Our plants machine heavy plates and housings at lines of low stations that open upward. Today an operator with a hoist lifts off each finished part and fetches the next blank while the station stands idle. We need a floor-standing overhead gantry loader with two independent vertical rams. One takes the finished part out while the other brings the blank, or both carry one long part.

Our automation department builds about 40 a year, each fitted to one line and then kept running by that plant's fitters. It is a middle-priced machine. The department welds, machines and hobs gears, but it cannot grind tooth flanks, and its press brake bends no more than 2 m.

The loader works behind an interlocked fence, among chips and coolant mist. A power cut must not drop a load. If the control fails at full speed, the ends of travel must still stop the machine. The control cabinet stands apart and is supplied separately.

| Need | Target or limit |
|---|---|
| Load on each ram, gripper included | 100 kg |
| Speed, horizontal / vertical | 1 / 0.7 m/s |
| Travel across the line | at least 1,450 mm |
| Travel along the line, each ram | at least 4,000 mm |
| Tool face above floor | from 300 to 1,150 mm |
| Rams working side by side | 750 mm apart or nearer |
| Clear floor between supports, along the line | at least 4,600 mm |
| Overall size | 3.4 x 7.6 m, 3.5 m high |
| Mass without cabinet | 3,000 kg at most |
| Repeatability at the tool | ±0.1 mm |
| Duty | 60 part changes an hour, 6,000 h a year, 10 years |
| Hall | 10 to 40 °C; floor uneven by up to 15 mm |
| Supply | 400 V, motors 9 kW in total; air at 6 bar |
| Tool interface | ISO 9409-1-125-6-M10 |

The designer's answer:

## What the brief loads onto the structure

X runs across the line, Y along it, Z up. I estimate the bridge at 860 kg, a carriage at 90 and a ram at 66. With 100 kg on each ram, X moves 860 + 2 x 256 = 1,372 kg.

The worst truck carries half the bridge (430 kg) and about 445 kg of two carriages parked at its end. The rams hang ahead of the bridge, so the front roller takes about 5.8 kN of that at rest; I design for 6 kN.

## Covering an area from above

| Question | Chosen | Rejected, and why |
|---|---|---|
| Support | Two runways on four columns, with a moving bridge | Fixed beam with a reaching arm: 100 kg at 1.45 m twists the beam with 1,420 N m per arm. Here the load hangs 298 mm from the beam's centre: 292 N m |
| Ram | One rigid length that rises above the bridge | Telescope: lower, but it adds a second set of guides and their play. The 3.5 m limit leaves room for a rigid ram |
| X drive | One motor and a cross shaft | A motor at each end needs a sixth drive, and a control fault can skew the bridge |

The runways stand 6,250 mm apart, centre to centre. The columns' feet leave 5,070 mm of clear floor.

## A bridge that sags by a known amount

The bridge is a 250 x 250 x 10 tube, 5,762 long. Both loaded carriages at midspan bend the tube alone by 5,020 N x 5,762³ / (48 x 210,000 x 8.8 x 10⁷) = 1.1 mm. A 300 tube would still sag 0.6 mm and weigh about 90 kg more. Either needs height correction, so I keep the lighter one and have the control lift each ram by the sag that both carriages' positions and loads cause. Runways and column shafts use the same section.

## Rollers on hardened bars

Profiled rails would need a separate floating joint between the bridge and one runway. I use hardened flat bars 20 thick, with track rollers on eccentric studs that are set without play. On X the bar's top edge carries the bridge and its lower edge has the rack teeth, so one piece does both jobs.

Only the near truck is guided sideways. Between 10 and 40 °C the span can change by 1.1 mm either way from a 25 °C setting (6,250 x 0.000012 x 15). The far blocks have 2 mm each way. Four claws, 0.15 below the teeth, keep the bridge from lifting.

The trucks' load rollers are full complement, 47 in diameter, with C = 28 kN. At 6 kN they last (28/6)^3.33 million turns, about 25,000 km. The duty asks for 3.6 million changes x 2.9 m = 10,400 km. Oiled felt wipers meet the chips and mist.

## Five axes inside 9 kW

Every axis has a servo motor with brake, a worm reducer and a 25-tooth pinion of module 2, which moves 157 mm a turn. I take the worms' efficiency as 0.8.

| Axis | Needed at the rack | Motor and ratio give | Coupling or belt at peak |
|---|---|---|---|
| X | 1,372 kg x 1.5 m/s² = 2,060 N | 9.6 N m x 7.5 x 0.8 / 0.025 = 2,300 N; peak 3,000 | Coupling: 12.5 of 21 N m |
| Y, each | 256 kg x 1.5 m/s² = 384 N | 3.2 N m, 7.5:1: 770 N; peak 1,100 | Belt: 980 of 1,100 N |
| Z, each | 166 kg x (9.81 + 2) = 1,960 N | 6.4 N m, 10:1: 2,050 N; peak 3,500 | Coupling: 10.9 of 21 N m |

Friction and rotor inertia come out of the margin up to peak. Full speed needs 2,865 rpm on X and Y and 2,674 on Z, from 3,000 rpm motors.

The X reducer sits at midspan. Two torque tubes of equal length wind up alike, so equal pinion loads do not skew the bridge. Clamping sleeves let the fitter square it.

Flanks stay as hobbed and hardened. X and Y pinions therefore run in eccentric cartridges that set the mesh. Each Y motor stands above the bridge, and a belt brings its drive down beside the ram.

A loaded ram puts 1,630 N x 0.025 / 10 = 4.1 N m on its motor, neglecting friction; the brake holds 16. On Z, every hub from brake to pinion is keyed.

## Stopping without the control

X carries 750 J with its rotor. At most two thirds falls on one side, where a shock absorber takes 620 J. Its 500 J over 50 mm means 10 kN; I design stops and columns for 12. If the drive keeps pushing with 3,000 N, that side takes 600 J and 12 kN, which leaves no reserve: absorbers and stops are to be sized anew. Two carriages meeting bring 270 J. If their drives keep pushing at peak over the buffers' 35 mm of stroke, that becomes 270 + 1,100 x 0.035 = 309 J. Three 100 J buffers would fall 9 J short, so four stand between the carriages.

## Pieces and how they are made

At 40 machines a year, nothing repays casting tools. Plate, bar and tube are cut and machined; only the ram's section earns an extrusion die.

| Pieces | Material | Process and what it asks |
|---|---|---|
| Column plates and panels | S235 | Laser, weld; square edges meet in vees that take the weld |
| Runways, bridge, column shafts | S355 tube | Saw, drill; beams are stress relieved after their pads are welded on |
| Rail pads | S235 | Welded, then milled in line to remove bow |
| Rails, racks | C45 | Drill, harden, grind; racks hobbed. Y lengths have 229 teeth and end mid-gap |
| Trucks | S235, 25 thick | Laser; cartridge seat milled |
| Carriage plates | 6061-T6 | Plasma cut oversize, routed |
| Small roller blocks, housings | 6061-T6 | Milled from bar or block |
| Shafts; pinions | 42CrMo4; 16MnCr5 | Turn and grind; hob and case harden |
| Ram | 6063-T6 | Extruded, with T-slots and screw ports |
| Trays, decks | S235 sheet | Laser, bend; trays split to suit the brake |

Bought parts include motors, worm sets, bearings, 56 track rollers, belts, buffers, cable chains, lubricators and sensors.

## Cables and air

Motor cables run unbroken from a connector plate on the near runway, through the tube and chains, to each motor. Differently coded sockets prevent crossed plugs. Bus and earth pass through a terminal box on the bridge. Each ram carries only air and 24 V signals.

## Assembly and service

Columns are anchored through hollow levelling screws. Runways are levelled on studs and lined up in slots, 6 mm each way. The bridge rolls on from the rail ends, then the stops and X drive go in. Each carriage arrives complete with its ram and is held by its four bridge-side roller blocks. With the ram let down on its buffers, four screws from the front free a Z drive.

## Check against the brief

| Target | Verdict |
|---|---|
| 100 kg per ram | Met for drives, brakes and the trucks' load rollers; ram guides and tool flange to be tested |
| 1 / 0.7 m/s | Met on motor speed and force |
| 1,450 mm across | Met: 1,640 |
| 4,000 mm along | Met: 4,422 each |
| Tool face 300 to 1,150 | Met: 239 to 1,276 |
| Rams 750 apart | Met: 670 at buffer contact |
| One long part on both rams | Not shown: how the control keeps them in step, and how far the grippers must give, is to be worked out |
| 4,600 mm clear floor | Met: 5,070 |
| Overall size | Met: 3,055 x 6,890, about 3,170 high with a ram raised |
| 3,000 kg | Not settled: 2,700 estimated, without clamps and stronger buffers; to be summed piece by piece with them in |
| ±0.1 mm | To be tested; missed in height unless the control corrects for both carriages' positions and loads; along the line, 15 °C moves a ram by up to 1 mm, so it must correct for heat too |
| Duty | Met for the trucks' load rollers; other rollers, worms and belts to be tested. Pace met on moves: 2 x 4.7 s along the line and 8 ram strokes x 1.6 s are 22 s of each 60 |
| 10 to 40 °C | Float met; wipers in mist to be tested |
| Floor uneven by 15 mm | Met: feet adjust 9 up and 14 down |
| Supply | Met: 400 V, 3 + 2 x 1 + 2 x 2 = 9 kW, 6 bar |
| Tool interface | Met for screws, recess, dowel and rim. The screws alone would need a rim of only 145, but a tool that centres on the rim would not fit that, so the adapter is turned to 160 h8 |
| Power cut | Missed as long as each ram hangs on one brake, which can wear or get oily; brake margin met, drop test to be done |
| Runaway | Met on buffer energy if the drives let go: X 500 of 620 J, Y 270 of 400, Z 140 of 200. Not shown for the guides of a lowered, loaded ram: carriages that meet stop in 17.5 mm, at 29 m/s², and the load alone puts about 16 kN on one 30 mm roller. Rollers and studs are to be worked out, then tested. If the drives keep pushing at peak, met between the carriages, with 309 of 400 J, without reserve on X, and missed at the rams: their buffers are then overloaded. These and their seats must be sized anew for peak push, which may cost spare travel |
| Middle price | Not costed; to be priced, clamps included, before release |

Two weak spots can't stay. The rams' buffers are overloaded if the drives keep pushing at peak. And each ram has one brake and no counterbalance, so if that brake wears or gets oily, 166 kg can fall on a fitter below: a spring-closed clamp on each carriage must hold the ram's rail whenever the fence is open or the power is off. Its place beside the roller blocks, its air valve and its force, well above the 1,630 N that a loaded ram weighs, are to be worked out. Its grip on an oiled rail is to be tested, and it adds mass and cost. The model below still lacks the clamps and the rams' stronger buffers, and it can't be released until both are in.

The other weak spots stay open. Racks and belts run open behind the fence, where chips can wear or jam them: covers are to be drawn. One belt-tension screw can be reached only with the ram lowered, so it must move unless the plants' fitters agree to it. The rams cannot pass each other; the buyer has yet to say whether the lines allow that.

design.py (build123d, millimetres) builds the pieces and their assembly, and ends with product, the parts list, where each made piece names the folder of its shop programs. Its other words: bodies: what moves as one, the first standing still; joins: how the copies of a body hold; joints: a tree, each at 0 in the pose drawn; stops: copies that meet at the end of a range; couples: gears, screws, belts and cables; cables: drawn only; order: each copy with the way it comes from, and how far; show: about six seconds of the product at work; stands: false if it is held, hung or bolted down; mounted: what a wall, door or bench holds; slings: cloth or cord fast to two bodies; yearly: how many are made in a year; spec: the ratings, loads, sizes and flows of such a product; drives: what moves each axis; tools: tool points with their payload; tolerances: datums, sizes and fits that matter, by piece. Part 1 of 5:

FILE: design.py
"""Four-column gantry loader with two rams: X along the runways, Y along the bridge, Z up."""

import math
from collections import namedtuple
from functools import cache

from build123d import *


# ---------------------------------------------------------------- frame
SPAN = 6250  # from runway to runway
COLUMN_PITCH = 1780
BEAM, BEAM_R = 250, 20  # EN 10210 square hollow section, for shafts, runways and bridge
WALL = 10
HALF = BEAM / 2
FEET = [(x, y) for x in (-285, 285) for y in (-270, 540)]  # +y is toward the other runway
BASE_RIM, BASE_Z, BASE_T = 35, 32, 20
BASE_WINDOW = (380, 580)  # lets the welder in
PYRAMID_Z, PANEL_T = 790, 8
PYRAMID_FOOT = (272, -247, 517, 50)  # half width, outer side, inner side, corner
PYRAMID_NECK = (HALF, -HALF, HALF, 11)
DIAPHRAGM_T = 10
HEAD, HEAD_Z, HEAD_T = (480, 320), 1520, 20
GUSSET, GUSSET_T, GUSSET_Y = (80, 190), 10, 95
STUD_X, STUD_Y, STUD_L = 210, 130, 90
STUD_SHIFT = 6  # a runway is lined up by so much each way, in the slots of the head plates
PAD = [(100, 18)]  # turned pieces are lists of (diameter, length)
PAD_BORE = [(22, 13), (36.2, 5)]  # the levelling screw stands in the recess
JACK_THREAD, JACK_L, JACK_RELIEF, JACK_HEX, JACK_HEAD, JACK_BORE = 36, 77, 6, 41, 22, 22
JACK_TIP, JACK_NUT = 1.5, (55, 29)  # across flats, height
ANCHOR_L = 180  # the length that is bonded in the floor is left off
SEAT, SEAT_T = (180, 320), 20
SEAT_BLOCK = (180, 30, 45)
SEAT_HOLE = 15  # for M10, so that the blocks close on a beam that is 2.5 over or under size
RUNWAY_L, RUNWAY_Z = 2800, 1710
SIGHT_HOLE, SIGHT_X = 45, 995
CAP_T = 2
X_REACH, STOP_Z, X_BUFFER_Z = 1165, 1585, 1770  # a truck meets its buffer so far from the middle
Stop = namedtuple("Stop", "size face screw")
FAR_STOP = Stop((110, 110, 240), 1285, 30)
NEAR_STOP = Stop((80, 110, 215), 1235, 22)
ABSORBER, ABSORBER_L, ABSORBER_NUT = 33, 170, (40, 6.5)  # the runway buffers are hydraulic, with an M33 x 1.5 body
ABSORBER_HEAD, ABSORBER_ROD, ABSORBER_STROKE = (29, 13), 12, 50
CONNECTOR_PLATE, CONNECTOR_AT = (95, 170, 6), (-1335, -20)

# ---------------------------------------------------------------- racks and rails
MODULE, PINION_TEETH, FELT_TEETH, BACKLASH = 2, 25, 20, 0.08
TOOTH_PITCH = math.pi * MODULE
PINION_R = MODULE * PINION_TEETH / 2
FELT_APART = MODULE * (PINION_TEETH + FELT_TEETH) / 2
RACK, RACK_BACK, RACK_HOLE = 24, 22, 14  # square; back and screws from the pitch line
RAIL_T, RAIL_W, RAIL_HOLE, RAIL_TRACK, SCREW_PITCH = 20, 60, 39, 22, 100
# Each beam is straightened and stress relieved with its pads on; their seats, and the bridge's end plates, are then milled in one holding
PAD_T, PAD_SHOULDER, PAD_RELIEF = 12, 3, (3, 1)  # the bridge's rails and racks bear on a shoulder
RAIL_DOWEL, RAIL_DOWEL_OFF = (6, 30), 22  # beside the end screws; once a rail or rack is screwed down, its pad is drilled and reamed through its holes
# The teeth of racks and pinions are left as hobbed and hardened, since no grinder takes their flanks
RAIL_MID = HALF + PAD_T + RAIL_T / 2  # from a beam's centre
X_RACK_TEETH, X_RAIL_W, X_RAIL_HOLE, X_RAIL_TOP = 444, 82, 22, 1865
X_RAIL_L = X_RACK_TEETH * TOOTH_PITCH
X_PITCH_Z = X_RAIL_TOP - X_RAIL_W
X_PAD_W, X_PAD_Z = 40, 1812
X_DOWEL_X = 700
Y_RACK_TEETH, Y_LENGTHS, Y_RAIL_EDGE, Y_PITCH_Z = 229, 4, 147, 1792
Y_RAIL_L = Y_RACK_TEETH * TOOTH_PITCH
Y_RAIL_START = (SPAN - Y_LENGTHS * Y_RAIL_L) / 2
UPPER_PAD_W, LOWER_PAD_W, PAD_EDGE = 75, 40, 118
Z_RACK_TEETH, Z_RAIL_EDGE = 252, 130
Z_RAIL_L = Z_RACK_TEETH * TOOTH_PITCH

# Roller blocks: one roller on the rail's edge and two on its faces
# Each roller is turned on its eccentric until it bears on the rail without play; it is set and locked from its nut's side, or through a key hole in the plate
Roller = namedtuple("Roller", "d tread stud collar wall socket")
LIGHT_ROLLER, SIDE_ROLLER = Roller(30, 14, 12, 15, 12, 28), Roller(40, 20, 18, 22, 16, 38)
LOAD_ROLLER = Roller(47, 24, 20, 24, 18, 42)  # full complement, C 28 kN: 25,000 km under the 6 kN that a front roller bears at most
Block = namedtuple("Block", "edge face half length top stagger screw screw_at screw_l")
BLOCK = Block(LIGHT_ROLLER, LIGHT_ROLLER, 42, 116, 36, 22, 10, 47, 90)
TRUCK_BLOCK = Block(LOAD_ROLLER, SIDE_ROLLER, 52, 150, 54, 26, 12, 62, 110)
BLOCK_SKIRT, BLOCK_SLOT, BLOCK_ROOF = 4, 24, 2
ROLLER_FLANGE, ROLLER_ROOM, ROLLER_KEY, KEY_HOLE = 0.6, 3, 6, 8
WIPER, WIPER_TOP, WIPER_SCREWS = (72, 55, 15), BLOCK.top, [(y, 3) for y in (-29, 29)]
WIPER_FELT, WIPER_FELT_LOW, FELT_CORNER, FELT_PRESS, OIL_LINE = (44, 29, 8), -16, 4, 0.2, 4  # an oiled felt in each wiper presses on the rail

# ---------------------------------------------------------------- bridge
BRIDGE_Z, PLATE_T, END_T = 1755, 25, 20
TRUCK_Y = RAIL_MID + TRUCK_BLOCK.half
BRIDGE_L = SPAN - 2 * (TRUCK_Y + PLATE_T + END_T)
TRUCK_TOP, TRUCK_FRONT, TRUCK_REAR = 1912, 325, -365
TRUCK_OUTLINE = [(-410, TRUCK_TOP), (-410, 1845), (TRUCK_REAR, 1830), (TRUCK_REAR, 1630), (140, 1630), (160, 1675), (300, 1675),
                 (TRUCK_FRONT, 1700), (TRUCK_FRONT, 1800), (370, 1845), (475, 1845), (475, TRUCK_TOP)]
TRUCK_BLOCK_X = (-330, 395)
X_BUFFER_Y = TRUCK_Y + PLATE_T / 2
CLAW, CLAW_GAP = (30, 60, 60), 0.15  # four claws pass under the guide racks, and keep the bridge from lifting or tipping
CLAW_X, CLAW_Z = (TRUCK_REAR + 18, TRUCK_FRONT - 18), X_PITCH_Z - MODULE - CLAW_GAP - CLAW[1] / 2
TRUCK_OIL_HOLE = (-180, 1850)
END_BOLTS = [(a, b) for a in (-75, 0, 75) for b in (-75, 0, 75) if a or b]
END_DOWELS = [(-38, 95), (38, -95)]
Y_BUFFER, Y_BUFFER_AT, BUFFER_WEB = (110, 45), (235, 1765), 4  # its screw lies deep, on a steel base, and leaves 29 of stroke
POINTER_X, POINTER_W, POINTER_T = 255, 40, 4
POINTER = [(-12, 2), (28, 2), (28, 68), (-32, 68)]  # bent pieces are lists of corners, in mid sheet
X_PINION = (-37 * TOOTH_PITCH, X_PITCH_Z - PINION_R)  # x and z of the cross shaft
LUG, LUG_T, LUG_Z = (200, 220), 15, 1735
TORQUE_TUBE, TORQUE_WALL, TUBE_PLAY, SHAFT_TAIL = 40, 4, 0.05, 110  # the tube is ground, so that its bearing slides on
SLEEVE, SLEEVE_SCREWS = (72, 80), [(x, z) for x in (-27, 27) for z in (10, 30, 50, 70)]
PILLOW_Y = 1500
PILLOW_H, PILLOW_L, PILLOW_W, PILLOW_BOLTS, PILLOW_FOOT, PILLOW_RIM = 49.2, 184, 54, 137, 18, 52  # UCP208
INSERT_L, INSERT_BACK, INSERT_SCREW = 49.2, 19, 8  # its inner ring: length, from its short end to the balls, from its long end to the set screws
RISER_H = -X_PINION[0] - HALF - PILLOW_H
TERMINAL_BOX, TERMINAL_X, TERMINAL_Z = (210, 150, 78), 25, 1871
TERMINAL_SCREWS = [(s * (TERMINAL_BOX[0] / 2 + 12), 24) for s in (-1, 1)]
BRIDGE_ENTRY_Y = 335
MANIFOLD, MANIFOLD_AT, MANIFOLD_SCREWS = (20, 70, 20), (-75, 345), 54

# ---------------------------------------------------------------- drives
SHAFT_END, SHAFT_SEAT, SHAFT_COLLAR = 25, 30, 38
TIGHT, CUP_TIGHT, DOWEL_TIGHT = 0.015, 0.04, 0.02  # press fits: bearings on steel, bearing cups in aluminium, dowels
DOWEL, DOWEL_OUT = (10, 40), 15  # each is pressed into one piece, and stands so far into the other
DIAMOND_HEAD, DIAMOND_LAND, DIAMOND_ANGLE = (9.97, DOWEL_OUT), 3, 60  # beside a round dowel, a diamond pin takes up 0.05 each way in their holes' distance
DIAMOND_SHANK, DIAMOND_COLLAR, COLLAR_SEAT = (DOWEL[0], 20), (13, 3), (15, 3.2)  # its collar is shut in between the two pieces
SLIP, PILOT_PLAY, SPIGOT_PLAY = 0.02, 0.04, 0.1  # clearances: hubs, spigots in bored seats, spigots in milled seats
KEY_W, KEY_H, KEY_SUNK, KEY_RISE = 8, 7, 4, 3.3  # DIN 6885 A
SHORT_KEY, LONG_KEY = 20, 36
SQUARE_KEY = 22  # DIN 6885 B, which bears over its whole length, in the pinions that carry the rams
EndKey = namedtuple("EndKey", "length side sunk rise")
WORM_KEY, MOTOR_KEY, KEY_BACK = EndKey(16, 5, 3, 2.3), EndKey(20, 6, 3.5, 2.8), 2  # DIN 6885 A, so far from the shaft's end
CLIP_GROOVE, CLIP_SLOT, CLIP_T, CLIP_END = 23.9, 1.3, 1.2, 3  # DIN 471, 25
Taper = namedtuple("Taper", "bore outer width cup cone small large")
OUTPUT_BEARING = Taper(30, 55, 17, 13, 17, 44, 51.5)  # 32006
WORM_BEARING = Taper(17, 40, 13.25, 11, 12, 31, 36)  # 30203
BALL_BEARING, BALL_RING, BALL_TIGHT = (25, 52, 15), 34, 0.01  # 6205, tight on the shaft only
OUTPUT_SEAL, WORM_SEAL = (30, 47, 7), (17, 30, 7)  # DIN 3760
SEAL_TIGHT = 0.2
WORM_O_RING, O_RING_SEAT = (40, 2), (43.2, 2.7)  # on the spigots at both ends of the worm's bore
SHIM_T, WORM_SHIM, OUTPUT_SHIM = 0.5, (28, 39.8), (30.1, 41.8)  # DIN 988; thicker or thinner ones set the taper bearings' play
OIL_PLUG_X, DRAIN_Y = 20, -59  # each reducer is filled by measure, and has a breather on top and a drain below
GREASE_DISC = (17.1, 39.6, 0.3)  # keeps the grease in the worm's bearing on the motor's side, which stands above the oil
CUP_AT, SPIGOT, COVER_T = 10, 8, 8
FLOOR = CUP_AT + OUTPUT_BEARING.cup
WORM_CAP, CAP_CIRCLE = 72, 58
COUPLING, COUPLING_AT, COUPLING_HUB, COUPLING_TURN, CHAMBER = (38, 50), 12, 17, -20, 42
PLUG_HOLE, PLUG_Z, PLUG_PLATE = 28, 30, (54, 34)
FIN_GROOVE, FIN_PITCH, FIN_DEPTH, FIN_BOSS = 7, 12, 8, 36
Motor = namedtuple("Motor", "frame spigot spigot_l circle screw flange shaft shaft_l body cap cap_l")
Z_MOTOR = Motor(130, 110, 5, 145, 8, 12, 22, 50, 208, 100, 30)
X_MOTOR = Z_MOTOR._replace(body=233)
Y_MOTOR = Motor(80, 70, 3, 90, 6, 8, 19, 35, 102, 64, 35)
MOTOR_SOCKET = (26, 30, 33)  # diameter, length, from the body's end
# A reducer's output lies along z from its back face, and its worm along y at x = worm
Gear = namedtuple("Gear", "worm deep high x0 x1 cavity cover circle screw worm_d wheel_w fins lantern neck neck_screw neck_at mounts thread key motor")
LARGE = Gear(-63, 100, 88, -123, 77, 112, 150, 132, 6, 32, 26, 9, 89, 84, 8, 30, [(x, y) for x in (-55, -110) for y in (-70, 70)], 22, LONG_KEY, Z_MOTOR)
SMALL = Gear(50, 84, 62, -60, 96, 88, 116, 102, 5, 26, 18, 7, 72, 80, 6, 20.5, [(48, -8), (48, -48), (-48, -33)], 16, SHORT_KEY, Y_MOTOR)
LARGE_DOWELS = [(-82, y) for y in (-70, 70)]
LANTERN_FLANGE, LANTERN_CORNER = 16, 8
X_RATIO, Y_RATIO, Z_RATIO = 7.5, 7.5, 10
# A cartridge's bearings are 80 apart; its nose reaches through a truck to the X pinion, and stands ahead of a carriage's plate
CARTRIDGE, CARTRIDGE_NOSE, CARTRIDGE_FLANGE, ECCENTRIC = 60, 37, (80, 8), 0.5
CARTRIDGE_L = 2 * PLATE_T + CARTRIDGE_FLANGE[1] + CARTRIDGE_NOSE
CARTRIDGE_CIRCLE, CARTRIDGE_SLOT, CARTRIDGE_SWING = 70, 6, 60
BELT_PITCH, BELT_TEETH, BELT_W, PULLEY_TEETH = 8, 120, 20, 22  # HTD 8M
BELT_TOOTH, BELT_BACK, BELT_LAND = [(0.96, 3.17), (1.77, 2.61), (2.37, 1.56), (2.9, 0)], 1.55, 0.69
PULLEY_R = PULLEY_TEETH * BELT_PITCH / (2 * math.pi)
BELT_CENTRES = (BELT_TEETH - PULLEY_TEETH) * BELT_PITCH / 2
BELT_LEAN = 45  # degrees from upright
PULLEY_HUB, PULLEY_FLANGE = 1.5, (60, 1)
FELT_W, FELT_AXLE, FELT_THREAD, FELT_OUTLET = 20, 12, 10, 3

# ---------------------------------------------------------------- carriage and ram; y is from the ram's centre
PLATE_X = RAIL_MID + BLOCK.half
PLATE_FRONT = PLATE_X + PLATE_T
PLATE_HALF, PLATE_LOW, PLATE_TOP, PLATE_CORNER, PLATE_FAR_CORNER, PLATE_R = 310, 1450, 2062, 50, 110, 2
PLATE_WINDOWS = [(0, 1575, 180, 150), (35, 1915, 130, 130), (-10, 1745, 130, 110)]  # y, z, width, height
Y_BLOCK_Y = PLATE_HALF - WIPER[2] - BLOCK.length / 2
Z_BLOCK_Z = (1530, 1865)
Y_PINION = (175, Y_PITCH_Z - PINION_R)  # beside the ram, so that its cartridge is set and drawn from the front
Y_GEAR_X = 108
Y_GEAR_Y, Y_GEAR_Z = Y_PINION[0] - BELT_CENTRES * math.sin(math.radians(BELT_LEAN)), Y_PINION[1] + BELT_CENTRES * math.cos(math.radians(BELT_LEAN))
BELT_HOUSING, BELT_POCKET, BELT_CHANNEL, TENSION, SLOT_W = 120, (68, 30), 14, 6, 9.5
CARRIAGE_Y = [Y_RAIL_START + n * TOOTH_PITCH - Y_PINION[0] for n in (347, 553)]
Z_RAIL_X = PLATE_FRONT + BLOCK.half
Z_RACK_Y = Z_RAIL_EDGE - RAIL_HOLE + RACK_HOLE
Z_PINION = (-Z_RACK_Y - PINION_R, 1778)
Z_GEAR_X, Z_PINION_GAP = 300, 4
Z_FELT_TURN = 18  # degrees from straight below the pinion
CHEEK_Y, CHEEK_Z = -172, (1640, 1872)
CHEEK_SCREWS = [(-282, 1852), (-282, 1756), (-282, 1660), (-200, 1660)]
CHEEK_DOWELS = [(-282, 1804), (-241, 1660)]  # they fix the Z pinion's place, and the ram is set to it by its rollers
CHEEK_POCKET, CHEEK_CORNER = (-215, 1778, 56, 100, 50), 14  # y, z, width, height, depth
GUARD, GUARD_Y, GUARD_Z, GUARD_SCREWS = (190, 170, 12), -285, 1470, (1510, 1555)
GUARD_WINDOW, GUARD_EYE = (110, 75, 110, 50), (35, 125, 36)  # from its lower rear corner, and their sizes
RAM_X, RAM_Z, RAM_L = 298, 1340, 1625
RAM_LIFT = (0, 6 * TOOTH_PITCH)
RAM_BACK, RAM_FRONT, RAM_HALF, RAM_WING, RAM_WING_T, RAM_R = -64, 62, 50, 105, 12, 12
RAM_HOLLOW = [(-58, 28), (-42, 28), (-42, 44), (19, 44), (19, 38.5), (40, 38.5), (40, 28), (50.5, 28), (50.5, 7), (56, 7)]
RAM_PORTS = [(x, y) for x in (-52, 50) for y in (-38, 38)]
T_SLOT, SIDE_SLOT_X, FRONT_SLOT_Y = (8, 3, 14, 8), 30, 18
Z_RAIL_LOW = Z_PINION[1] - 64 * TOOTH_PITCH - RAM_Z
TOP_T, TOP_EAR, TOP_BUFFER_Y = 15, (-20, 174), 152
BUFFER, BUFFER_STUD = (40, 50), (8, 14)
LOW_BUFFER_X, CARRIAGE_BUFFER_Z = -86, (1655, 1735, 1815, 1870)  # on the tool flange, and between the carriages
FLANGE_D, FLANGE_T, LUG_H, LUG_L, LUG_W, LUG_PLAY = 204, 35, 12, 66, 22, 0.5
ADAPTER = [(160, 40), (155, 49), (80 - PILOT_PLAY, 4)]
ADAPTER_BORE = [(80, 8), (70, 85)]  # ISO 9409-1-125-6-M10: rim 160 h8, recess 80 H7, six M10 and a dowel of 10 on 125
TOOL_CIRCLE, ADAPTER_CIRCLE, CLIP_HOLES_Z = 125, 104, 70
TOOL_AIR_Z, TOOL_SIGNAL_Z = 35, 75  # the gripper is plugged in on the ram's far side
RAM_ARM_W, RAM_ARM_T, RAM_ARM_Z = 55, 5, 1345
RAM_ENTRY, RAM_ENTRY_X, RAM_ENTRY_Z, RAM_WALL = 36, -10, 1275, 6
DECK_T, DECK_LIP, DECK_LEFT, DECK_RIGHT, DECK_REAR, DECK_BAR = 5, 40, -235, 130, -295, 80
DECK_Z = PLATE_TOP + DECK_T
DECK_SCREWS = (-245, -190, 150, 240)
RIB, RIB_Y = (40, 15), 240  # its depth at the plate and at its end
EARTH_AT = (-190, 210)
PUMP_AT, PUMP_EARS = (255, 1850), 72
STRIKER, STRIKER_Z, STRIKER_PITCH = (25, 120, 60), 1760, 40  # meets the far buffer flush with the second carriage's edge, and shields its lubricator
IO_BOX, IO_AT = (100, 60, 35), (40, 170)
REGULATOR_AT = [(20, -272), (-90, 170)]
OIL_HOLES = [(y, 1962) for y in (-200, 200)]
SWITCH, SWITCH_SCREWS, SWITCH_GAP = (60, 35, 10), 40, 2
X_SWITCH, Y_SWITCH, Z_SWITCH = (-170, 1650), (265, 1688), (-62, 1910)
GAP_SENSOR, GAP_SENSOR_AT = (60, 35, 20), (230, 2000)  # looks at the other carriage's belt housing
# A dog covers its switch from its lead before the buffer to the end of the buffer's stroke. Loaded, and with rotor and 10 ms of delay,
# X takes 245 to slow from full speed to 250 mm/s, Y 125 and Z 50
Dog = namedtuple("Dog", "lead length wide high")
X_DOG = Dog(250, 310, 25, TRUCK_Y - SWITCH[2] - SWITCH_GAP - HALF)
Y_DOG = Dog(130, 190, 16, PLATE_X - SWITCH[2] - SWITCH_GAP - HALF)
Z_DOG = Dog(60, 120, 25, RAM_X + RAM_BACK - SWITCH[2] - SWITCH_GAP - PLATE_FRONT)

X_RANGE = (-X_REACH - TRUCK_REAR, X_REACH - TRUCK_FRONT)
Y_END = TRUCK_Y + PLATE_T + Y_BUFFER[1] + PLATE_HALF
Y_APART = 2 * PLATE_HALF + BUFFER[1]
Y_RANGES = [(Y_END - CARRIAGE_Y[0], SPAN - Y_END - Y_APART - CARRIAGE_Y[0]), (Y_END + Y_APART - CARRIAGE_Y[1], SPAN - Y_END - CARRIAGE_Y[1])]
Z_DOWN = Z_BLOCK_Z[1] + BLOCK.length / 2 + WIPER[2] + BUFFER[1] - RAM_Z - RAM_L
Z_UP = PLATE_LOW - BUFFER[1] - RAM_Z

# ---------------------------------------------------------------- trays and cable chains
TRAY_T, BRACKET_T, PERFORATION, SLOT_CORNER = 2, 6, (8, 78), 8
X_TRAY_ENDS, X_TRAY_Y, X_TRAY_W, X_TRAY_Z, X_TRAY_H = (-1650, 1405), -40, 130, 1860, 90
X_BRACKETS, X_BRACKET_W, X_BRACKET_LOW = (-1350, -255, 245, 1340), 36, 1790
X_FEED, X_FEED_HOLE = 140, 110
Y_TRAY_L, Y_TRAY_X, Y_TRAY_W, Y_TRAY_Z, Y_TRAY_H = 2900, -376, 152, 1898, 57
Y_BRACKETS, Y_BRACKET_W = (900, 1400, 2500), 110  # from the middle of the bridge
Y_LANE, Y_ANCHOR, Y_FEED, Y_FEED_Z, Y_FEED_HOLE, Y_CHAIN_END = 36, 695, 760, 1820, 60, 240
X_MOTOR_FEED = 3290
STAND_X, STAND_W, STAND_FOOT, ARM_T = -135, 55, 1971, 8
HANGER_Y, HANGER_W, HANGER_Z = 272, 75, 2112
POST_H = 130
# A chain runs from its fixed end along its lower run, round its bend, and back to its moving end
Chain = namedtuple("Chain", "wide thick radius lower upper rise pitch bar fixed_inside")
CHAIN_WALL, CHAIN_TAB, CHAIN_SCREW, CHAIN_SCREWS = 1.5, 45, 25, 30
CHAIN_END_LINK = CHAIN_TAB + 5
X_CHAIN_FIXED, X_CHAIN_END = 60, -100
CHAIN_SPARE = 70  # the travel that a chain has left when the buffers are met
X_CHAIN_BEND = X_CHAIN_END + (X_RANGE[0] - CHAIN_SPARE) / 2 - CHAIN_END_LINK
X_CHAIN = Chain(112, 45, 145, X_CHAIN_FIXED - X_CHAIN_BEND, X_CHAIN_END - X_CHAIN_BEND, 290, 80, 26, False)
# The first chain slopes down to a swivelling end bracket, so no link bends backward: by 3 degrees as drawn, and by 22 with all buffers squeezed
Y_CHAIN_BEND = (4205,
                CARRIAGE_Y[1] + Y_CHAIN_END + (Y_RANGES[1][0] - CHAIN_SPARE) / 2 - CHAIN_END_LINK)
Y_CHAIN_Z = Y_TRAY_Z + TRAY_T
Y_CHAINS = [Chain(66, 30, 150, Y_CHAIN_BEND[0] - SPAN / 2 + Y_ANCHOR, Y_CHAIN_BEND[0] - CARRIAGE_Y[0] - Y_CHAIN_END, HANGER_Z - Y_CHAIN_Z, 75, 34, False),
            Chain(66, 30, (DECK_Z - Y_CHAIN_Z) / 2, SPAN / 2 + Y_ANCHOR - Y_CHAIN_BEND[1], CARRIAGE_Y[1] + Y_CHAIN_END - Y_CHAIN_BEND[1], DECK_Z - Y_CHAIN_Z, 60, 28, False)]
Z_CHAIN_X, Z_CHAIN_Y, Z_CHAIN_FIXED, Z_CHAIN_BEND, Z_CHAIN_R = 160, 170, 2130, 3000, 120
Z_CHAIN_END = RAM_Z + RAM_ARM_Z - RAM_ARM_W / 2
Z_CHAINS = [Chain(66, 30, Z_CHAIN_R, Z_CHAIN_BEND + lift / 2 - Z_CHAIN_FIXED, Z_CHAIN_BEND - lift / 2 - Z_CHAIN_END, 2 * Z_CHAIN_R, 48, 24, True) for lift in RAM_LIFT]

# ---------------------------------------------------------------- holes
EAST, WEST, NORTH, SOUTH, UP, DOWN = (1, 0, 0), (-1, 0, 0), (0, 1, 0), (0, -1, 0), (0, 0, 1), (0, 0, -1)
STANDING, HANGING = (Align.CENTER, Align.CENTER, Align.MIN), (Align.CENTER, Align.CENTER, Align.MAX)
PITCH = {4: 0.7, 5: 0.8, 6: 1, 8: 1.25, 10: 1.5, 12: 1.75, 20: 2.5, 36: 2}
CORE = {4: 3.3, 5: 4.2, 6: 5, 8: 6.8, 10: 8.5, 12: 10.2, 20: 17.5, 36: 34}
CLEAR = {4: 4.5, 5: 5.5, 6: 6.6, 8: 9, 10: 11, 12: 13.5, 20: 22}
COUNTERBORE = {4: 8, 5: 10, 6: 11, 8: 15, 10: 18, 12: 20}
COUNTERSINK = {5: 11.4, 6: 13.6, 8: 18.2}
FINE_PITCH, OIL_PITCH = 1.5, 1  # sockets, glands, roller studs and shock absorbers; oil plugs
DRILL_POINT, EDGE = 0.3, 0.5  # the point's height for each mm of diameter; the chamfer on lead-ins and milled edges
DRESSED = 0.3  # cut edges of pieces too large to tumble are broken so far with a hand tool, before coating
Holes = namedtuple("Holes", "kind d out points depth through sunk cone pitch", defaults=(True, None, 0, 0))


def drilled(d, out, points, depth, through=True, sunk=None, cone=0):
    """Plain holes that start at points on a face that looks toward out."""
    return Holes("drilled", d, out, points, depth, through, sunk, cone)


def passing(size, out, points, wall, sunk=0, coned=False):
    """Clearance holes for screws of that size: plain, counterbored so deep, or countersunk."""
    return Holes("drilled", CLEAR[size], out, points, wall, True, (COUNTERBORE[size], sunk) if sunk else None, COUNTERSINK[size] if coned else 0)


def tapped(size, out, points, depth, through=False, pitch=None):
    return Holes("tapped", size, out, points, depth, through, pitch=pitch or PITCH[size])


def reamed(d, out, points, depth, through=True, sunk=None):
    return Holes("reamed", d, out, points, depth, through, sunk)


def bored(d, out, points, depth):
    return Holes("bored", d, out, points, depth)


def pilot(holes):
    """Diameter and depth of the drill that goes first."""
    if holes.kind == "tapped":
        return CORE[holes.d] if holes.pitch == PITCH.get(holes.d) else holes.d - holes.pitch, holes.depth + 2 * holes.pitch
    return (round(holes.d - 0.2, 1), holes.depth + 1) if holes.kind == "reamed" else (holes.d, holes.depth)


def facing(point, out, across=None):
    return Location(Plane(point, x_dir=across, z_dir=out))


def drill(table):
    """Cuts a table of holes out of the part that is being built."""
    for holes in table.values():
        mouths = [facing(p, holes.out) for p in holes.points]
        with Locations(*mouths):
            Cylinder(holes.d / 2, holes.depth, align=HANGING, mode=Mode.SUBTRACT)
            if holes.sunk:
                Cylinder(holes.sunk[0] / 2, holes.sunk[1], align=HANGING, mode=Mode.SUBTRACT)
            if holes.cone:
                Cone(holes.d / 2, holes.cone / 2, (holes.cone - holes.d) / 2, align=HANGING, mode=Mode.SUBTRACT)
        if not holes.through:
            d, depth = pilot(holes)
            with Locations(*mouths):
                Cylinder(d / 2, depth, align=HANGING, mode=Mode.SUBTRACT)
            with Locations(*[m * Pos(0, 0, -depth) for m in mouths]):
                Cone(0, d / 2, DRILL_POINT * d, align=HANGING, mode=Mode.SUBTRACT)


def break_mouths(table):
    """Chamfers both mouths of these through holes, in the part that is being built."""
    for holes in table.values():
        out = Vector(holes.out)
        with Locations(*[mouth for p in holes.points for mouth in (facing(p, out), facing(Vector(p) - out * holes.depth, -out))]):
            Cone(holes.d / 2, holes.d / 2 + EDGE, EDGE, align=HANGING, mode=Mode.SUBTRACT)


def row(count, middle=0, pitch=SCREW_PITCH):
    return [middle + (k - (count - 1) / 2) * pitch for k in range(count)]


def ring(circle, count, z, first=0, centre=(0, 0)):
    turns = [math.radians(first + 360 * k / count) for k in range(count)]
    return [(centre[0] + circle / 2 * math.cos(t), centre[1] + circle / 2 * math.sin(t), z) for t in turns]


def on(points, z):
    return [(x, y, z) for x, y in points]


def shifted(points, x=0, y=0):
    return [(a + x, b + y) for a, b in points]


def length_of(steps):
    return sum(length for _, length in steps)


# ---------------------------------------------------------------- sketches that several pieces share
def stepped(steps, low=0, inside=False, edge=EDGE):
    """Radius and height along a turned outline, with a lead-in chamfer on each edge that stands out."""
    way, points, z = 1 if inside else -1, [], low
    sizes = [math.inf if inside else 0, *(d for d, _ in steps), math.inf if inside else 0]
    for k, (d, length) in enumerate(steps):
        start, end = [(other - d) * way > 4 * EDGE for other in (sizes[k], sizes[k + 2])]
        points += [(d / 2 + way * edge, z), (d / 2, z + edge)] if start else [(d / 2, z)]
        z += length
        points += [(d / 2, z - edge), (d / 2 + way * edge, z)] if end else [(d / 2, z)]
    return points


def turned(outside, inside=(), low=0):
    """Half the section of a turned piece that stands on z = low."""
    bore = stepped(inside, low, True) if inside else [(0, low), (0, low + length_of(outside))]
    with BuildSketch(Plane.XZ) as half:
        Polygon(*stepped(outside, low), *bore[::-1], align=None)
    return half.sketch


def folded(corners, t):
    """The section of a bent sheet in the YZ plane; its inner radius is one and a half thicknesses, or one in thin sheet."""
    radius = bend_radius(t) + t / 2
    with BuildSketch(Plane.YZ) as section:
        points = [Vector(c) for c in corners]
        ways = [(b - a).normalized() for a, b in zip(points, points[1:])]
        left = [Vector(-w.Y, w.X) * (t / 2) for w in ways]
        mitres = [left[0], *(a + b for a, b in zip(left, left[1:])), left[-1]]
        Polygon(*[p - m for p, m in zip(points, mitres)], *[p + m for p, m in zip(points, mitres)][::-1], align=None)
        for p, m, a, b in zip(points[1:], mitres[1:], ways, ways[1:]):
            turn = a.cross(b).Z
            for side in (1, -1):
                fillet(section.vertices().sort_by_distance(p + m * side)[0], radius - side * turn * t / 2)
    return section.sketch


def bend_radius(t):
    return t if t < 3 else 1.5 * t


def hollow_section(plane):
    with BuildSketch(plane) as section:
        RectangleRounded(BEAM, BEAM, BEAM_R)
        RectangleRounded(BEAM - 2 * WALL, BEAM - 2 * WALL, BEAM_R - WALL, mode=Mode.SUBTRACT)
    return section.sketch


def rack_outline(teeth, back):
    """Teeth toward +y on a pitch line at y = 0, with half a gap at each end."""
    lean, half, root = math.tan(math.radians(20)), (TOOTH_PITCH / 2 - BACKLASH) / 2, 1.25 * MODULE
    tooth = [(half + root * lean, -root), (half - MODULE * lean, MODULE), (MODULE * lean - half, MODULE), (-half - root * lean, -root)]
    flanks = [((k - 0.5) * TOOTH_PITCH + x, y) for k in range(teeth, 0, -1) for x, y in tooth]
    with BuildSketch() as outline:
        Polygon((0, -root), (0, -back), (teeth * TOOTH_PITCH, -back), (teeth * TOOTH_PITCH, -root), *flanks, align=None)
    return outline.sketch


def gear_outline(teeth):
    """Involute teeth of 20 degrees, the first toward +x."""
    pitch, pressure = MODULE * teeth / 2, math.radians(20)
    base, root = pitch * math.cos(pressure), pitch - 1.25 * MODULE
    roll = lambda r: math.tan(math.acos(base / r)) - math.acos(base / r)
    half = lambda r: (TOOTH_PITCH / 2 - BACKLASH) / (2 * pitch) + roll(pitch) - roll(max(r, base))
    flank = [(root, half(base) + 0.3 / root), *((r, half(r)) for r in (root + 0.5, pitch - 0.55 * MODULE, pitch, pitch + 0.5 * MODULE, pitch + MODULE))]
    tooth = [(r, -a) for r, a in flank] + flank[::-1]
    with BuildSketch() as outline:
        Polygon(*[(r * math.cos(a + 2 * math.pi * k / teeth), r * math.sin(a + 2 * math.pi * k / teeth)) for k in range(teeth) for r, a in tooth], align=None)
    return outline.sketch


def keyed_bore(d):
    with BuildSketch() as bore:
        Circle(d / 2)
        Rectangle(d / 2 + KEY_RISE, KEY_W, align=(Align.MIN, Align.CENTER))
    return bore.sketch


def rims(sheet, t):
    """The cut edges of a bent sheet, where its two skins end."""
    faces = {}
    for face in sheet.faces():
        for edge in face.edges():
            faces.setdefault(edge, []).append(face)
    in_skins = {edge: pair for edge, pair in faces.items() if not math.isclose(edge.length, t)}
    return [edge for edge, (a, b) in in_skins.items() if a.normal_at(edge @ 0.5).dot(b.normal_at(edge @ 0.5)) < 0.5]


def flat(outline, t, table={}, edge=0):
    """A piece of plate that lies on z = 0, with the edges of its outline broken so far."""
    with BuildPart() as plate:
        extrude(outline, amount=t, dir=UP)
        if edge:
            chamfer(plate.edges().filter_by(Plane.XY), edge)
        drill(table)
    return plate.part


def bent(corners, t, width, table={}, edge=0):
    """A piece of bent sheet, centred along x, with its cut edges broken so far."""
    with BuildPart() as sheet:
        extrude(folded(corners, t), amount=width / 2, both=True)
        if edge:
            chamfer(rims(sheet, t), edge)
        drill(table)
    return sheet.part


def block(size, table={}, edge=0):
    """A length of bar that stands on z = 0, with its edges broken so far."""
    with BuildPart() as bar:
        Box(*size, align=STANDING)
        if edge:
            chamfer(bar.edges(), edge)
        drill(table)
    return bar.part


# ================================================================ columns
BASE_HOLES = {"feet": tapped(JACK_THREAD, UP, on(FEET, BASE_T), BASE_T, True)}
STUDS = [(x, y) for x in (-STUD_X, STUD_X) for y in (-STUD_Y, STUD_Y)]
HEAD_HOLES = {"vent": drilled(120, UP, [(0, 0, HEAD_T)], HEAD_T)}


def make_base_plate():
    (x0, y0), (x1, y1) = FEET[0], FEET[-1]
    with BuildSketch() as outline:
        with Locations((0, (y0 + y1) / 2)):
            RectangleRounded(x1 - x0 + 2 * BASE_RIM, y1 - y0 + 2 * BASE_RIM, BASE_RIM)
            RectangleRounded(*BASE_WINDOW, 60, mode=Mode.SUBTRACT)
    return flat(outline.sketch, BASE_T, BASE_HOLES, DRESSED)


def octagon(half, outer, inner, corner):
    right = [(half - corner, outer), (half, outer + corner), (half, inner - corner), (half - corner, inner)]
    return right + [(-x, y) for x, y in right[::-1]]


def facet(k):
    """The inner face of the pyramid's k-th panel: its plane and its four corners. The outer corner welds fill the vees."""
    foot = [Vector(x, y, BASE_Z + BASE_T) for x, y in octagon(*PYRAMID_FOOT)]
    neck = [Vector(x, y, PYRAMID_Z) for x, y in octagon(*PYRAMID_NECK)]
    corners = [foot[k - 1], foot[k], neck[k], neck[k - 1]]
    along = corners[1] - corners[0]
    plane = Plane(corners[0], x_dir=along, z_dir=along.cross(corners[3] - corners[0]))
    return plane, [tuple(plane.to_local_coords(c))[:2] for c in corners]


def panel(k):
    with BuildSketch() as outline:
        Polygon(*facet(k)[1], align=None)
    return flat(outline.sketch, PANEL_T)


def make_outer_panel():
    return panel(0)


def make_outer_corner_strip():
    return panel(1)


def make_side_panel():
    return panel(2)


def make_inner_corner_strip():
    return panel(3)


def make_inner_panel():
    return panel(4)


def make_diaphragm():
    with BuildSketch() as outline:
        Polygon(*octagon(*PYRAMID_NECK), align=None)
        Circle(60, mode=Mode.SUBTRACT)  # vent
    return flat(outline.sketch, DIAPHRAGM_T)


def make_column_shaft():
    with BuildPart() as shaft:
        extrude(hollow_section(Plane.XY), amount=HEAD_Z - PYRAMID_Z)
    return shaft.part


def make_head_plate():
    with BuildSketch() as outline:
        RectangleRounded(*HEAD, 15)
        with Locations(*STUDS):
            SlotCenterToCenter(2 * STUD_SHIFT, CLEAR[20], rotation=90, mode=Mode.SUBTRACT)
    return flat(outline.sketch, HEAD_T, HEAD_HOLES, DRESSED)


def make_gusset():
    with BuildSketch() as outline:
        Polygon((0, 0), (0, -GUSSET[1]), (8, -GUSSET[1]), (GUSSET[0], -10), (GUSSET[0], 0), align=None)
    return flat(outline.sketch, GUSSET_T)


def make_foot_pad():
    with BuildPart() as pad:
        revolve(turned(PAD, PAD_BORE), Axis.Z)
    return pad.part


JACK = [(JACK_THREAD, JACK_L), (JACK_THREAD - 3, JACK_RELIEF)]
JACK_TOP = length_of(JACK) + JACK_HEAD


def make_levelling_screw():
    with BuildPart() as screw:
        with BuildSketch(Plane.XY.offset(length_of(JACK))):
            RegularPolygon(JACK_HEX / 2, 6, major_radius=False)
        extrude(amount=JACK_HEAD)
        for d, top in ((JACK[0][0], JACK_L), (JACK[1][0], length_of(JACK))):
            Cylinder(d / 2, top, align=STANDING)
        chamfer(screw.edges().group_by(Axis.Z)[0], JACK_TIP)
        Cylinder(JACK_BORE / 2, JACK_TOP, align=STANDING, mode=Mode.SUBTRACT)
    return screw.part


# ================================================================ runways; x along, +y toward the other runway, from the beam's centre
SEAT_XS = [c + s for c in (-COLUMN_PITCH / 2, COLUMN_PITCH / 2) for s in (-STUD_X, STUD_X)]
SEAT_BLOCK_Y = HALF + SEAT_BLOCK[1] / 2
SEAT_DOWN, SEAT_SIDE, SEAT_SIDE_Z = (-72, 72), (-52, 52), 30
SEAT_HOLES = {"studs": tapped(20, UP, [(0, y, SEAT_T) for y in (-STUD_Y, STUD_Y)], SEAT_T, True),
              "blocks": drilled(SEAT_HOLE, DOWN, [(x, y, 0) for x in SEAT_DOWN for y in (-SEAT_BLOCK_Y, SEAT_BLOCK_Y)], SEAT_T)}
SEAT_BLOCK_HOLES = {"beam": passing(10, NORTH, [(x, SEAT_BLOCK[1] / 2, SEAT_SIDE_Z) for x in SEAT_SIDE], SEAT_BLOCK[1], sunk=11),
                    "dowel": reamed(DOWEL[0] - DOWEL_TIGHT, NORTH, [(0, SEAT_BLOCK[1] / 2, SEAT_SIDE_Z)], SEAT_BLOCK[1]),
                    "seat": tapped(10, DOWN, [(x, 0, 0) for x in SEAT_DOWN], 18)}
CAP_SCREWS = [(a * 120, b * 95) for a in (-1, 1) for b in (-1, 1)]
STOP_REBATE = (PAD_T + RAIL_T + 2, X_PITCH_Z - MODULE - 3 - STOP_Z)  # depth, and height of its floor
SOCKETS = [(20 * (-1) ** k, z) for k, z in enumerate(row(8, pitch=19))]
MOTOR_FEEDS = ("X", "Z1", "Z2", "Y1", "Y2")
CONNECTOR_SCREWS = [(38, -77), (-38, -77), (38, 77), (-38, 77)]
CONNECTOR_HOLES = {"sockets": tapped(20, UP, on(SOCKETS[:5] + SOCKETS[6:], CONNECTOR_PLATE[2]), CONNECTOR_PLATE[2], True, FINE_PITCH),
                   "bus": tapped(16, UP, on(SOCKETS[5:6], CONNECTOR_PLATE[2]), CONNECTOR_PLATE[2], True, FINE_PITCH),
                   "beam": passing(4, UP, on(CONNECTOR_SCREWS, CONNECTOR_PLATE[2]), CONNECTOR_PLATE[2])}


def stop_holes(s):
    long, deep, _ = s.size
    return {"beam": passing(10, NORTH, [(x, deep, z) for x in (-s.screw, s.screw) for z in (45, 150)], deep, sunk=deep - 40),
            "buffer": tapped(ABSORBER, EAST, [(long / 2, X_BUFFER_Y - HALF, X_BUFFER_Z - STOP_Z)], long, True, FINE_PITCH)}


def stop_places(s):
    return row(2, 0, 2 * s.face + s.size[0])


def stop_threads(s):
    return tapped(10, NORTH, [(c + x, HALF, STOP_Z + z - RUNWAY_Z) for c in stop_places(s) for x, _, z in stop_holes(s)["beam"].points], WALL, True)


def dog_past(dog):
    """From the sensing face in a switch's middle to the middle of its dog, at the end of the travel."""
    return dog.length / 2 - dog.lead


def dog_screws(dog):
    return row(2, pitch=dog.length / 2)


X_DOGS = [X_SWITCH[0] + end + s * dog_past(X_DOG) for end, s in zip(X_RANGE, (-1, 1))]
X_BRACKET_SCREWS = [(x, X_BRACKET_LOW + 12 - RUNWAY_Z) for x in (-9, 9)]
RUNWAY_HOLES = {
    **{f"sight {s}": drilled(SIGHT_HOLE, (0, s, 0), [(x, s * HALF, 0) for x in (-SIGHT_X, SIGHT_X)], WALL, cone=SIGHT_HOLE + 2 * EDGE) for s in (-1, 1)},
    **{f"seats {s}": tapped(10, (0, s, 0), [(x + d, s * HALF, SEAT_SIDE_Z - HALF) for x in SEAT_XS for d in SEAT_SIDE], WALL, True) for s in (-1, 1)},
    **{f"dowels {s}": reamed(DOWEL[0], (0, s, 0), [(x, s * HALF, SEAT_SIDE_Z - HALF) for x in SEAT_XS], WALL) for s in (-1, 1)},
    **{f"cap {s}": tapped(4, (s, 0, 0), [(s * RUNWAY_L / 2, y, z) for y, z in CAP_SCREWS], 10) for s in (-1, 1)}}
FAR_RUNWAY_HOLES = {**RUNWAY_HOLES, "stops": stop_threads(FAR_STOP)}
NEAR_RUNWAY_HOLES = {
    **RUNWAY_HOLES,
    "stops": stop_threads(NEAR_STOP),
    "tray": tapped(6, SOUTH, [(c + x, -HALF, z) for c in X_BRACKETS for x, z in X_BRACKET_SCREWS], WALL, True),
    "plate": tapped(4, SOUTH, [(x, -HALF, z) for x, z in shifted(CONNECTOR_SCREWS, *CONNECTOR_AT)], WALL, True),
    "sockets": drilled(24, SOUTH, [(x, -HALF, z) for x, z in shifted(SOCKETS, *CONNECTOR_AT)], WALL),
    "feed": drilled(X_FEED_HOLE, UP, [(X_FEED, X_TRAY_Y, HALF)], WALL),
    "dogs": tapped(5, NORTH, [(x + d, HALF, X_SWITCH[1] - RUNWAY_Z) for x in X_DOGS for d in dog_screws(X_DOG)], WALL, True)}
X_SCREWS, X_DOWELS = row(28), [x for s in (-1, 1) for x in row(2, s * X_DOWEL_X, SCREW_PITCH - 2 * RAIL_DOWEL_OFF)]
X_RAIL_HOLES = {"pad": passing(8, UP, [(x + X_RAIL_L / 2, -X_RAIL_HOLE, RAIL_T) for x in X_SCREWS], RAIL_T, coned=True),
                "dowels": reamed(RAIL_DOWEL[0], UP, [(x + X_RAIL_L / 2, -X_RAIL_HOLE, RAIL_T) for x in X_DOWELS], RAIL_T)}
X_PAD, X_PAD_ROW = (X_RAIL_L, X_PAD_W, PAD_T), X_PAD_Z - X_PITCH_Z - X_RAIL_HOLE
X_PAD_HOLES = {"rail": tapped(8, UP, [(x, X_PAD_ROW, PAD_T) for x in X_SCREWS], PAD_T, True),
               "dowels": reamed(RAIL_DOWEL[0] - DOWEL_TIGHT, UP, [(x, X_PAD_ROW, PAD_T) for x in X_DOWELS], PAD_T)}


def make_seat_plate():
    with BuildSketch() as outline:
        RectangleRounded(*SEAT, 6)
    return flat(outline.sketch, SEAT_T, SEAT_HOLES, DRESSED)


def make_seat_block():
    return block(SEAT_BLOCK, SEAT_BLOCK_HOLES)


def beam(length, table):
    with BuildPart() as tube:
        extrude(hollow_section(Plane.YZ), amount=length / 2, both=True)
        drill(table)
    return tube.part


def make_near_runway():
    return beam(RUNWAY_L, NEAR_RUNWAY_HOLES)


def make_far_runway():
    return beam(RUNWAY_L, FAR_RUNWAY_HOLES)


def make_runway_pad():
    return block(X_PAD, X_PAD_HOLES)


def make_guide_rack():
    return flat(rack_outline(X_RACK_TEETH, X_RAIL_W), RAIL_T, X_RAIL_HOLES)


CAP_HOLES = {"beam": passing(4, UP, on(CAP_SCREWS, CAP_T), CAP_T)}


def make_end_cap():
    with BuildSketch() as outline:
        RectangleRounded(BEAM, BEAM, BEAM_R)
    return flat(outline.sketch, CAP_T, CAP_HOLES)


def end_stop(s):
    with BuildPart() as stop:
        Box(*s.size, align=(Align.CENTER, Align.MIN, Align.MIN))
        with Locations((0, 0, STOP_REBATE[1])):  # clears the pad and the guide rack
            Box(s.size[0], STOP_REBATE[0], s.size[2], align=(Align.CENTER, Align.MIN, Align.MIN), mode=Mode.SUBTRACT)
        drill(stop_holes(s))
    return stop.part


def make_end_stop():
    return end_stop(FAR_STOP)


def make_near_end_stop():
    return end_stop(NEAR_STOP)


def make_connector_plate():
    with BuildSketch() as outline:
        RectangleRounded(*CONNECTOR_PLATE[:2], 10)
    return flat(outline.sketch, CONNECTOR_PLATE[2], CONNECTOR_HOLES)


def dog_holes(dog):
    thick = dog.high > 12
    return {"screws": passing(5, UP, [(x, 0, dog.high) for x in dog_screws(dog)], dog.high, sunk=dog.high - 6 if thick else 0, coned=not thick)}


def dog_bar(dog, edge=0):
    return block((dog.length, dog.wide, dog.high), dog_holes(dog), edge)


def make_runway_dog():
    return dog_bar(X_DOG, DRESSED)


def make_bridge_dog():
    return dog_bar(Y_DOG)


def make_ram_dog():
    return dog_bar(Z_DOG)


# ================================================================ trays
def trough(t):
    side = (t.wide - TRAY_T) / 2
    return [(-side, t.high), (-side, TRAY_T / 2), (side, TRAY_T / 2), (side, t.high)]


# Each tray is two lengths that butt on a bracket, since the brake takes no more
Tray = namedtuple("Tray", "ends wide high holes_z anchor feed lane slot")
X_TRAY = Tray((X_BRACKETS[1], X_TRAY_ENDS[1]), X_TRAY_W, X_TRAY_H, 55, X_CHAIN_FIXED, X_FEED, 0, (40, 100))
Y_TRAY = Tray((0, Y_BRACKETS[1]), Y_TRAY_W, Y_TRAY_H, 30, Y_ANCHOR, Y_FEED, -Y_LANE, (40, 64))
X_EXTENSION = X_TRAY._replace(ends=(X_TRAY_ENDS[0], X_BRACKETS[1]), anchor=None)
Y_EXTENSION = Y_TRAY._replace(ends=(Y_BRACKETS[1], Y_TRAY_L), anchor=None)


def tray_holes(t):
    along = row(int((t.ends[1] - t.ends[0]) / PERFORATION[1]), pitch=PERFORATION[1])
    table = {f"side {s}": drilled(PERFORATION[0], (0, s, 0), [(x, s * t.wide / 2, t.holes_z) for x in along], TRAY_T) for s in (-1, 1)}
    if t.anchor:
        table["chain"] = passing(5, UP, [(t.anchor - CHAIN_SCREW - sum(t.ends) / 2, y, TRAY_T) for y in row(2, t.lane, CHAIN_SCREWS)], TRAY_T)
    return table


def tray(t):
    with BuildPart() as channel:
        extrude(folded(trough(t), TRAY_T), amount=(t.ends[1] - t.ends[0]) / 2, both=True)
        if t.anchor:
            with BuildSketch():
                with Locations((t.feed - sum(t.ends) / 2, t.lane)):
                    RectangleRounded(*t.slot, SLOT_CORNER)  # the cables come up here
            extrude(amount=TRAY_T, mode=Mode.SUBTRACT)
        drill(tray_holes(t))
        chamfer(rims(channel, TRAY_T), DRESSED)
    return channel.part

X_BRACKET = [(-HALF - BRACKET_T / 2, X_BRACKET_LOW), (-HALF - BRACKET_T / 2, X_TRAY_Z - BRACKET_T / 2), (X_TRAY_Y + X_TRAY_W / 2 - 5, X_TRAY_Z - BRACKET_T / 2)]
X_BRACKET = shifted(X_BRACKET, y=-RUNWAY_Z)
X_BRACKET_HOLES = {"beam": passing(6, SOUTH, [(x, -HALF - BRACKET_T, z) for x, z in X_BRACKET_SCREWS], BRACKET_T)}
Y_BRACKET = [(HALF + BRACKET_T / 2, 1800), (HALF + BRACKET_T / 2, Y_TRAY_Z - BRACKET_T / 2), (Y_TRAY_W / 2 - Y_TRAY_X - 5, Y_TRAY_Z - BRACKET_T / 2)]
Y_BRACKET = shifted(Y_BRACKET, y=-BRIDGE_Z)
Y_BRACKET_HOLES = {"beam": passing(8, NORTH, [(x, HALF + BRACKET_T, 75) for x in (-35, 35)], BRACKET_T)}


def make_runway_tray():
    return tray(X_TRAY)


def make_runway_tray_extension():
    return tray(X_EXTENSION)


def make_bridge_tray():
    return tray(Y_TRAY)


def make_bridge_tray_extension():
    return tray(Y_EXTENSION)


def make_runway_tray_bracket():
    return bent(X_BRACKET, BRACKET_T, X_BRACKET_W, X_BRACKET_HOLES)


def make_bridge_tray_bracket():
    return bent(Y_BRACKET, BRACKET_T, Y_BRACKET_W, Y_BRACKET_HOLES, DRESSED)


# ================================================================ roller blocks; x along the rail, +y toward the plate, z out from the rail's edge
def roller_places(b):
    """Where the flanges of the edge roller and of the two face rollers bear."""
    off = (RAIL_T + b.face.d) / 2
    return (-b.stagger, -b.edge.tread / 2 - ROLLER_FLANGE, b.edge.d / 2), [(b.stagger, y, -BLOCK_SKIRT) for y in (-off, off)]


def block_holes(b):
    edge, faces = roller_places(b)
    tall, deep = b.top + BLOCK_SKIRT, b.half + edge[1]
    return {"faces": reamed(b.face.collar, UP, [(x, y, b.top) for x, y, _ in faces], tall, sunk=(b.face.socket, tall - b.face.wall)),
            "edge": reamed(b.edge.collar, SOUTH, [(edge[0], -b.half, edge[2])], deep, sunk=(b.edge.socket, deep - b.edge.wall)),
            "plate": passing(b.screw, SOUTH, [(x, -b.half, block_screw_height(b)) for x in (-b.screw_at, b.screw_at)], 2 * b.half, sunk=b.screw + 1),
            **{f"wiper {s}": tapped(4, (s, 0, 0), [(s * b.length / 2, y, z) for y, z in WIPER_SCREWS], 8) for s in (-1, 1)}}


def block_screw_height(b):
    return (b.top - BLOCK_SKIRT) / 2


def roller_block(b):
    edge, _ = roller_places(b)
    with BuildPart() as body:
        with Locations((0, 0, b.top)):
            Box(b.length, 2 * b.half, b.top + BLOCK_SKIRT, align=HANGING)
        with Locations((0, 0, BLOCK_ROOF)):  # the rail's edge runs in this slot
            Box(b.length, BLOCK_SLOT, b.top, align=HANGING, mode=Mode.SUBTRACT)
        with Locations(facing(edge, NORTH)):  # room for the edge roller
            Cylinder((b.edge.d + ROLLER_ROOM) / 2, 2 * b.half, align=STANDING, mode=Mode.SUBTRACT)
        drill(block_holes(b))
    return body.part


def make_roller_block():
    return roller_block(BLOCK)


def make_truck_block():
    return roller_block(TRUCK_BLOCK)


WIPER_HOLES = {"block": passing(4, UP, on(WIPER_SCREWS, WIPER[2]), WIPER[2], sunk=5),
               "oil": drilled(OIL_LINE, NORTH, [(0, WIPER_TOP, WIPER_FELT[2] / 2)], WIPER_TOP - WIPER_FELT_LOW - WIPER_FELT[1])}


def notched(size, top, corner, slot, roof):
    """A rounded plate that straddles the rail."""
    with BuildSketch() as outline:
        with Locations((0, top)):
            RectangleRounded(*size[:2], corner, align=(Align.CENTER, Align.MAX))
        with Locations((0, roof)):
            Rectangle(slot, size[1], align=(Align.CENTER, Align.MAX), mode=Mode.SUBTRACT)
    return outline.sketch


def make_wiper():
    """Holds the felt against the block's end, and is the seat of a ram's buffer."""
    with BuildPart() as holder:
        extrude(notched(WIPER, WIPER_TOP, 3, BLOCK_SLOT, BLOCK_ROOF), amount=WIPER[2])
        with BuildSketch():
            with Locations((0, WIPER_FELT_LOW)):
                RectangleRounded(*WIPER_FELT[:2], FELT_CORNER, align=(Align.CENTER, Align.MIN))
        extrude(amount=WIPER_FELT[2], mode=Mode.SUBTRACT)
        drill(WIPER_HOLES)
    return holder.part


def wiper_felt(slot):
    return flat(notched(WIPER_FELT, WIPER_FELT_LOW + WIPER_FELT[1], FELT_CORNER, slot, -FELT_PRESS), WIPER_FELT[2])


def make_wiper_felt():
    return wiper_felt(RAIL_T - 2 * FELT_PRESS)


def make_wide_wiper_felt():
    """Lets the far truck float as far as its blocks do."""
    return wiper_felt(BLOCK_SLOT)


# ================================================================ bridge; x along it from its middle, +y to the rear, from the beam's centre
Y_DOGS = [s * (SPAN / 2 - Y_END + Y_SWITCH[0] + dog_past(Y_DOG)) for s in (-1, 1)]
X_PUMP_AT = (440, -60)
BRIDGE_HOLES = {
    "tray": tapped(8, NORTH, [(s * y + x, HALF, z) for s in (-1, 1) for y in Y_BRACKETS for x, _, z in Y_BRACKET_HOLES["beam"].points], WALL, True),
    "pillows": tapped(10, NORTH, [(x, HALF, z - BRIDGE_Z) for x in (-PILLOW_Y, PILLOW_Y) for z in row(2, X_PINION[1], PILLOW_BOLTS)], WALL, True),
    "pump": tapped(6, NORTH, [(X_PUMP_AT[0], HALF, z) for z in row(2, X_PUMP_AT[1], PUMP_EARS)], WALL, True),
    "feeds": drilled(Y_FEED_HOLE, NORTH, [(x, HALF, Y_FEED_Z - BRIDGE_Z) for x in (-Y_FEED, X_MOTOR_FEED - SPAN / 2, Y_FEED)], WALL),
    "entry": drilled(X_FEED_HOLE, UP, [(BRIDGE_ENTRY_Y - SPAN / 2, -TERMINAL_X, HALF)], WALL),
    "manifold": tapped(5, UP, [(y - SPAN / 2, -MANIFOLD_AT[0], HALF) for y in row(2, MANIFOLD_AT[1], MANIFOLD_SCREWS)], WALL, True),
    "dogs": tapped(5, SOUTH, [(x + d, -HALF, Y_SWITCH[1] - BRIDGE_Z) for x in Y_DOGS for d in dog_screws(Y_DOG)], WALL, True)}
END_HOLES = {"truck": tapped(12, UP, on(END_BOLTS, END_T), END_T, True), "dowels": reamed(DOWEL[0], UP, on(END_DOWELS, END_T), END_T)}
Y_SCREWS = row(15, Y_RAIL_L / 2)
Y_DOWELS = [Y_SCREWS[0] + RAIL_DOWEL_OFF, Y_SCREWS[-1] - RAIL_DOWEL_OFF]
Y_RAIL_HOLES = {"pad": passing(8, UP, [(x - Y_RAIL_L / 2, -RAIL_HOLE, RAIL_T) for x in Y_SCREWS], RAIL_T, sunk=9),
                "dowels": reamed(RAIL_DOWEL[0], UP, [(x - Y_RAIL_L / 2, -RAIL_HOLE, RAIL_T) for x in Y_DOWELS], RAIL_T)}
Y_RACK_HOLES = {"pad": passing(6, UP, [(x, -RACK_HOLE, RACK) for x in Y_SCREWS], RACK, sunk=7),
                "dowels": reamed(RAIL_DOWEL[0], UP, [(x, -RACK_HOLE, RACK) for x in Y_DOWELS], RACK)}
UPPER_PAD, LOWER_PAD = (Y_RAIL_L, UPPER_PAD_W, PAD_T), (Y_RAIL_L, LOWER_PAD_W, PAD_T)  # in lengths that the mill takes


def across_pad(width, height):
    """Where on a pad a place lies that is so far above or below the bridge's centre."""
    return height - PAD_EDGE + width / 2


def pad_holes(name, size, width, height):
    """The screws and dowels of a rail or a rack."""
    screws, dowels = [[(x - Y_RAIL_L / 2, across_pad(width, height), PAD_T) for x in xs] for xs in (Y_SCREWS, Y_DOWELS)]
    return {name: tapped(size, UP, screws, PAD_T, True), name + " dowels": reamed(RAIL_DOWEL[0] - DOWEL_TIGHT, UP, dowels, PAD_T)}


LOWER_PAD_HOLES = pad_holes("rail", 8, LOWER_PAD_W, Y_RAIL_EDGE - RAIL_HOLE)
UPPER_PAD_HOLES = {**pad_holes("rail", 8, UPPER_PAD_W, Y_RAIL_EDGE - RAIL_HOLE), **pad_holes("rack", 6, UPPER_PAD_W, Y_PITCH_Z + RACK_HOLE - BRIDGE_Z)}
LOWER_SHOULDER = (-LOWER_PAD_W / 2, across_pad(LOWER_PAD_W, Y_RAIL_EDGE - RAIL_W))
UPPER_SHOULDER = (across_pad(UPPER_PAD_W, Y_PITCH_Z + RACK_BACK - BRIDGE_Z), across_pad(UPPER_PAD_W, Y_RAIL_EDGE - RAIL_W))


def make_bridge_beam():
    return beam(BRIDGE_L, BRIDGE_HOLES)


def make_bridge_end_plate():
    with BuildSketch() as outline:
        RectangleRounded(BEAM, BEAM, BEAM_R)
        Circle(40, mode=Mode.SUBTRACT)  # vent
    return flat(outline.sketch, END_T, END_HOLES)


def pad_seats(size, shoulder):
    """Each flank of the shoulder that has a seat beside it, and the way to that seat."""
    return [(y, way) for y, way in zip(shoulder, (-1, 1)) if abs(y) < size[1] / 2]
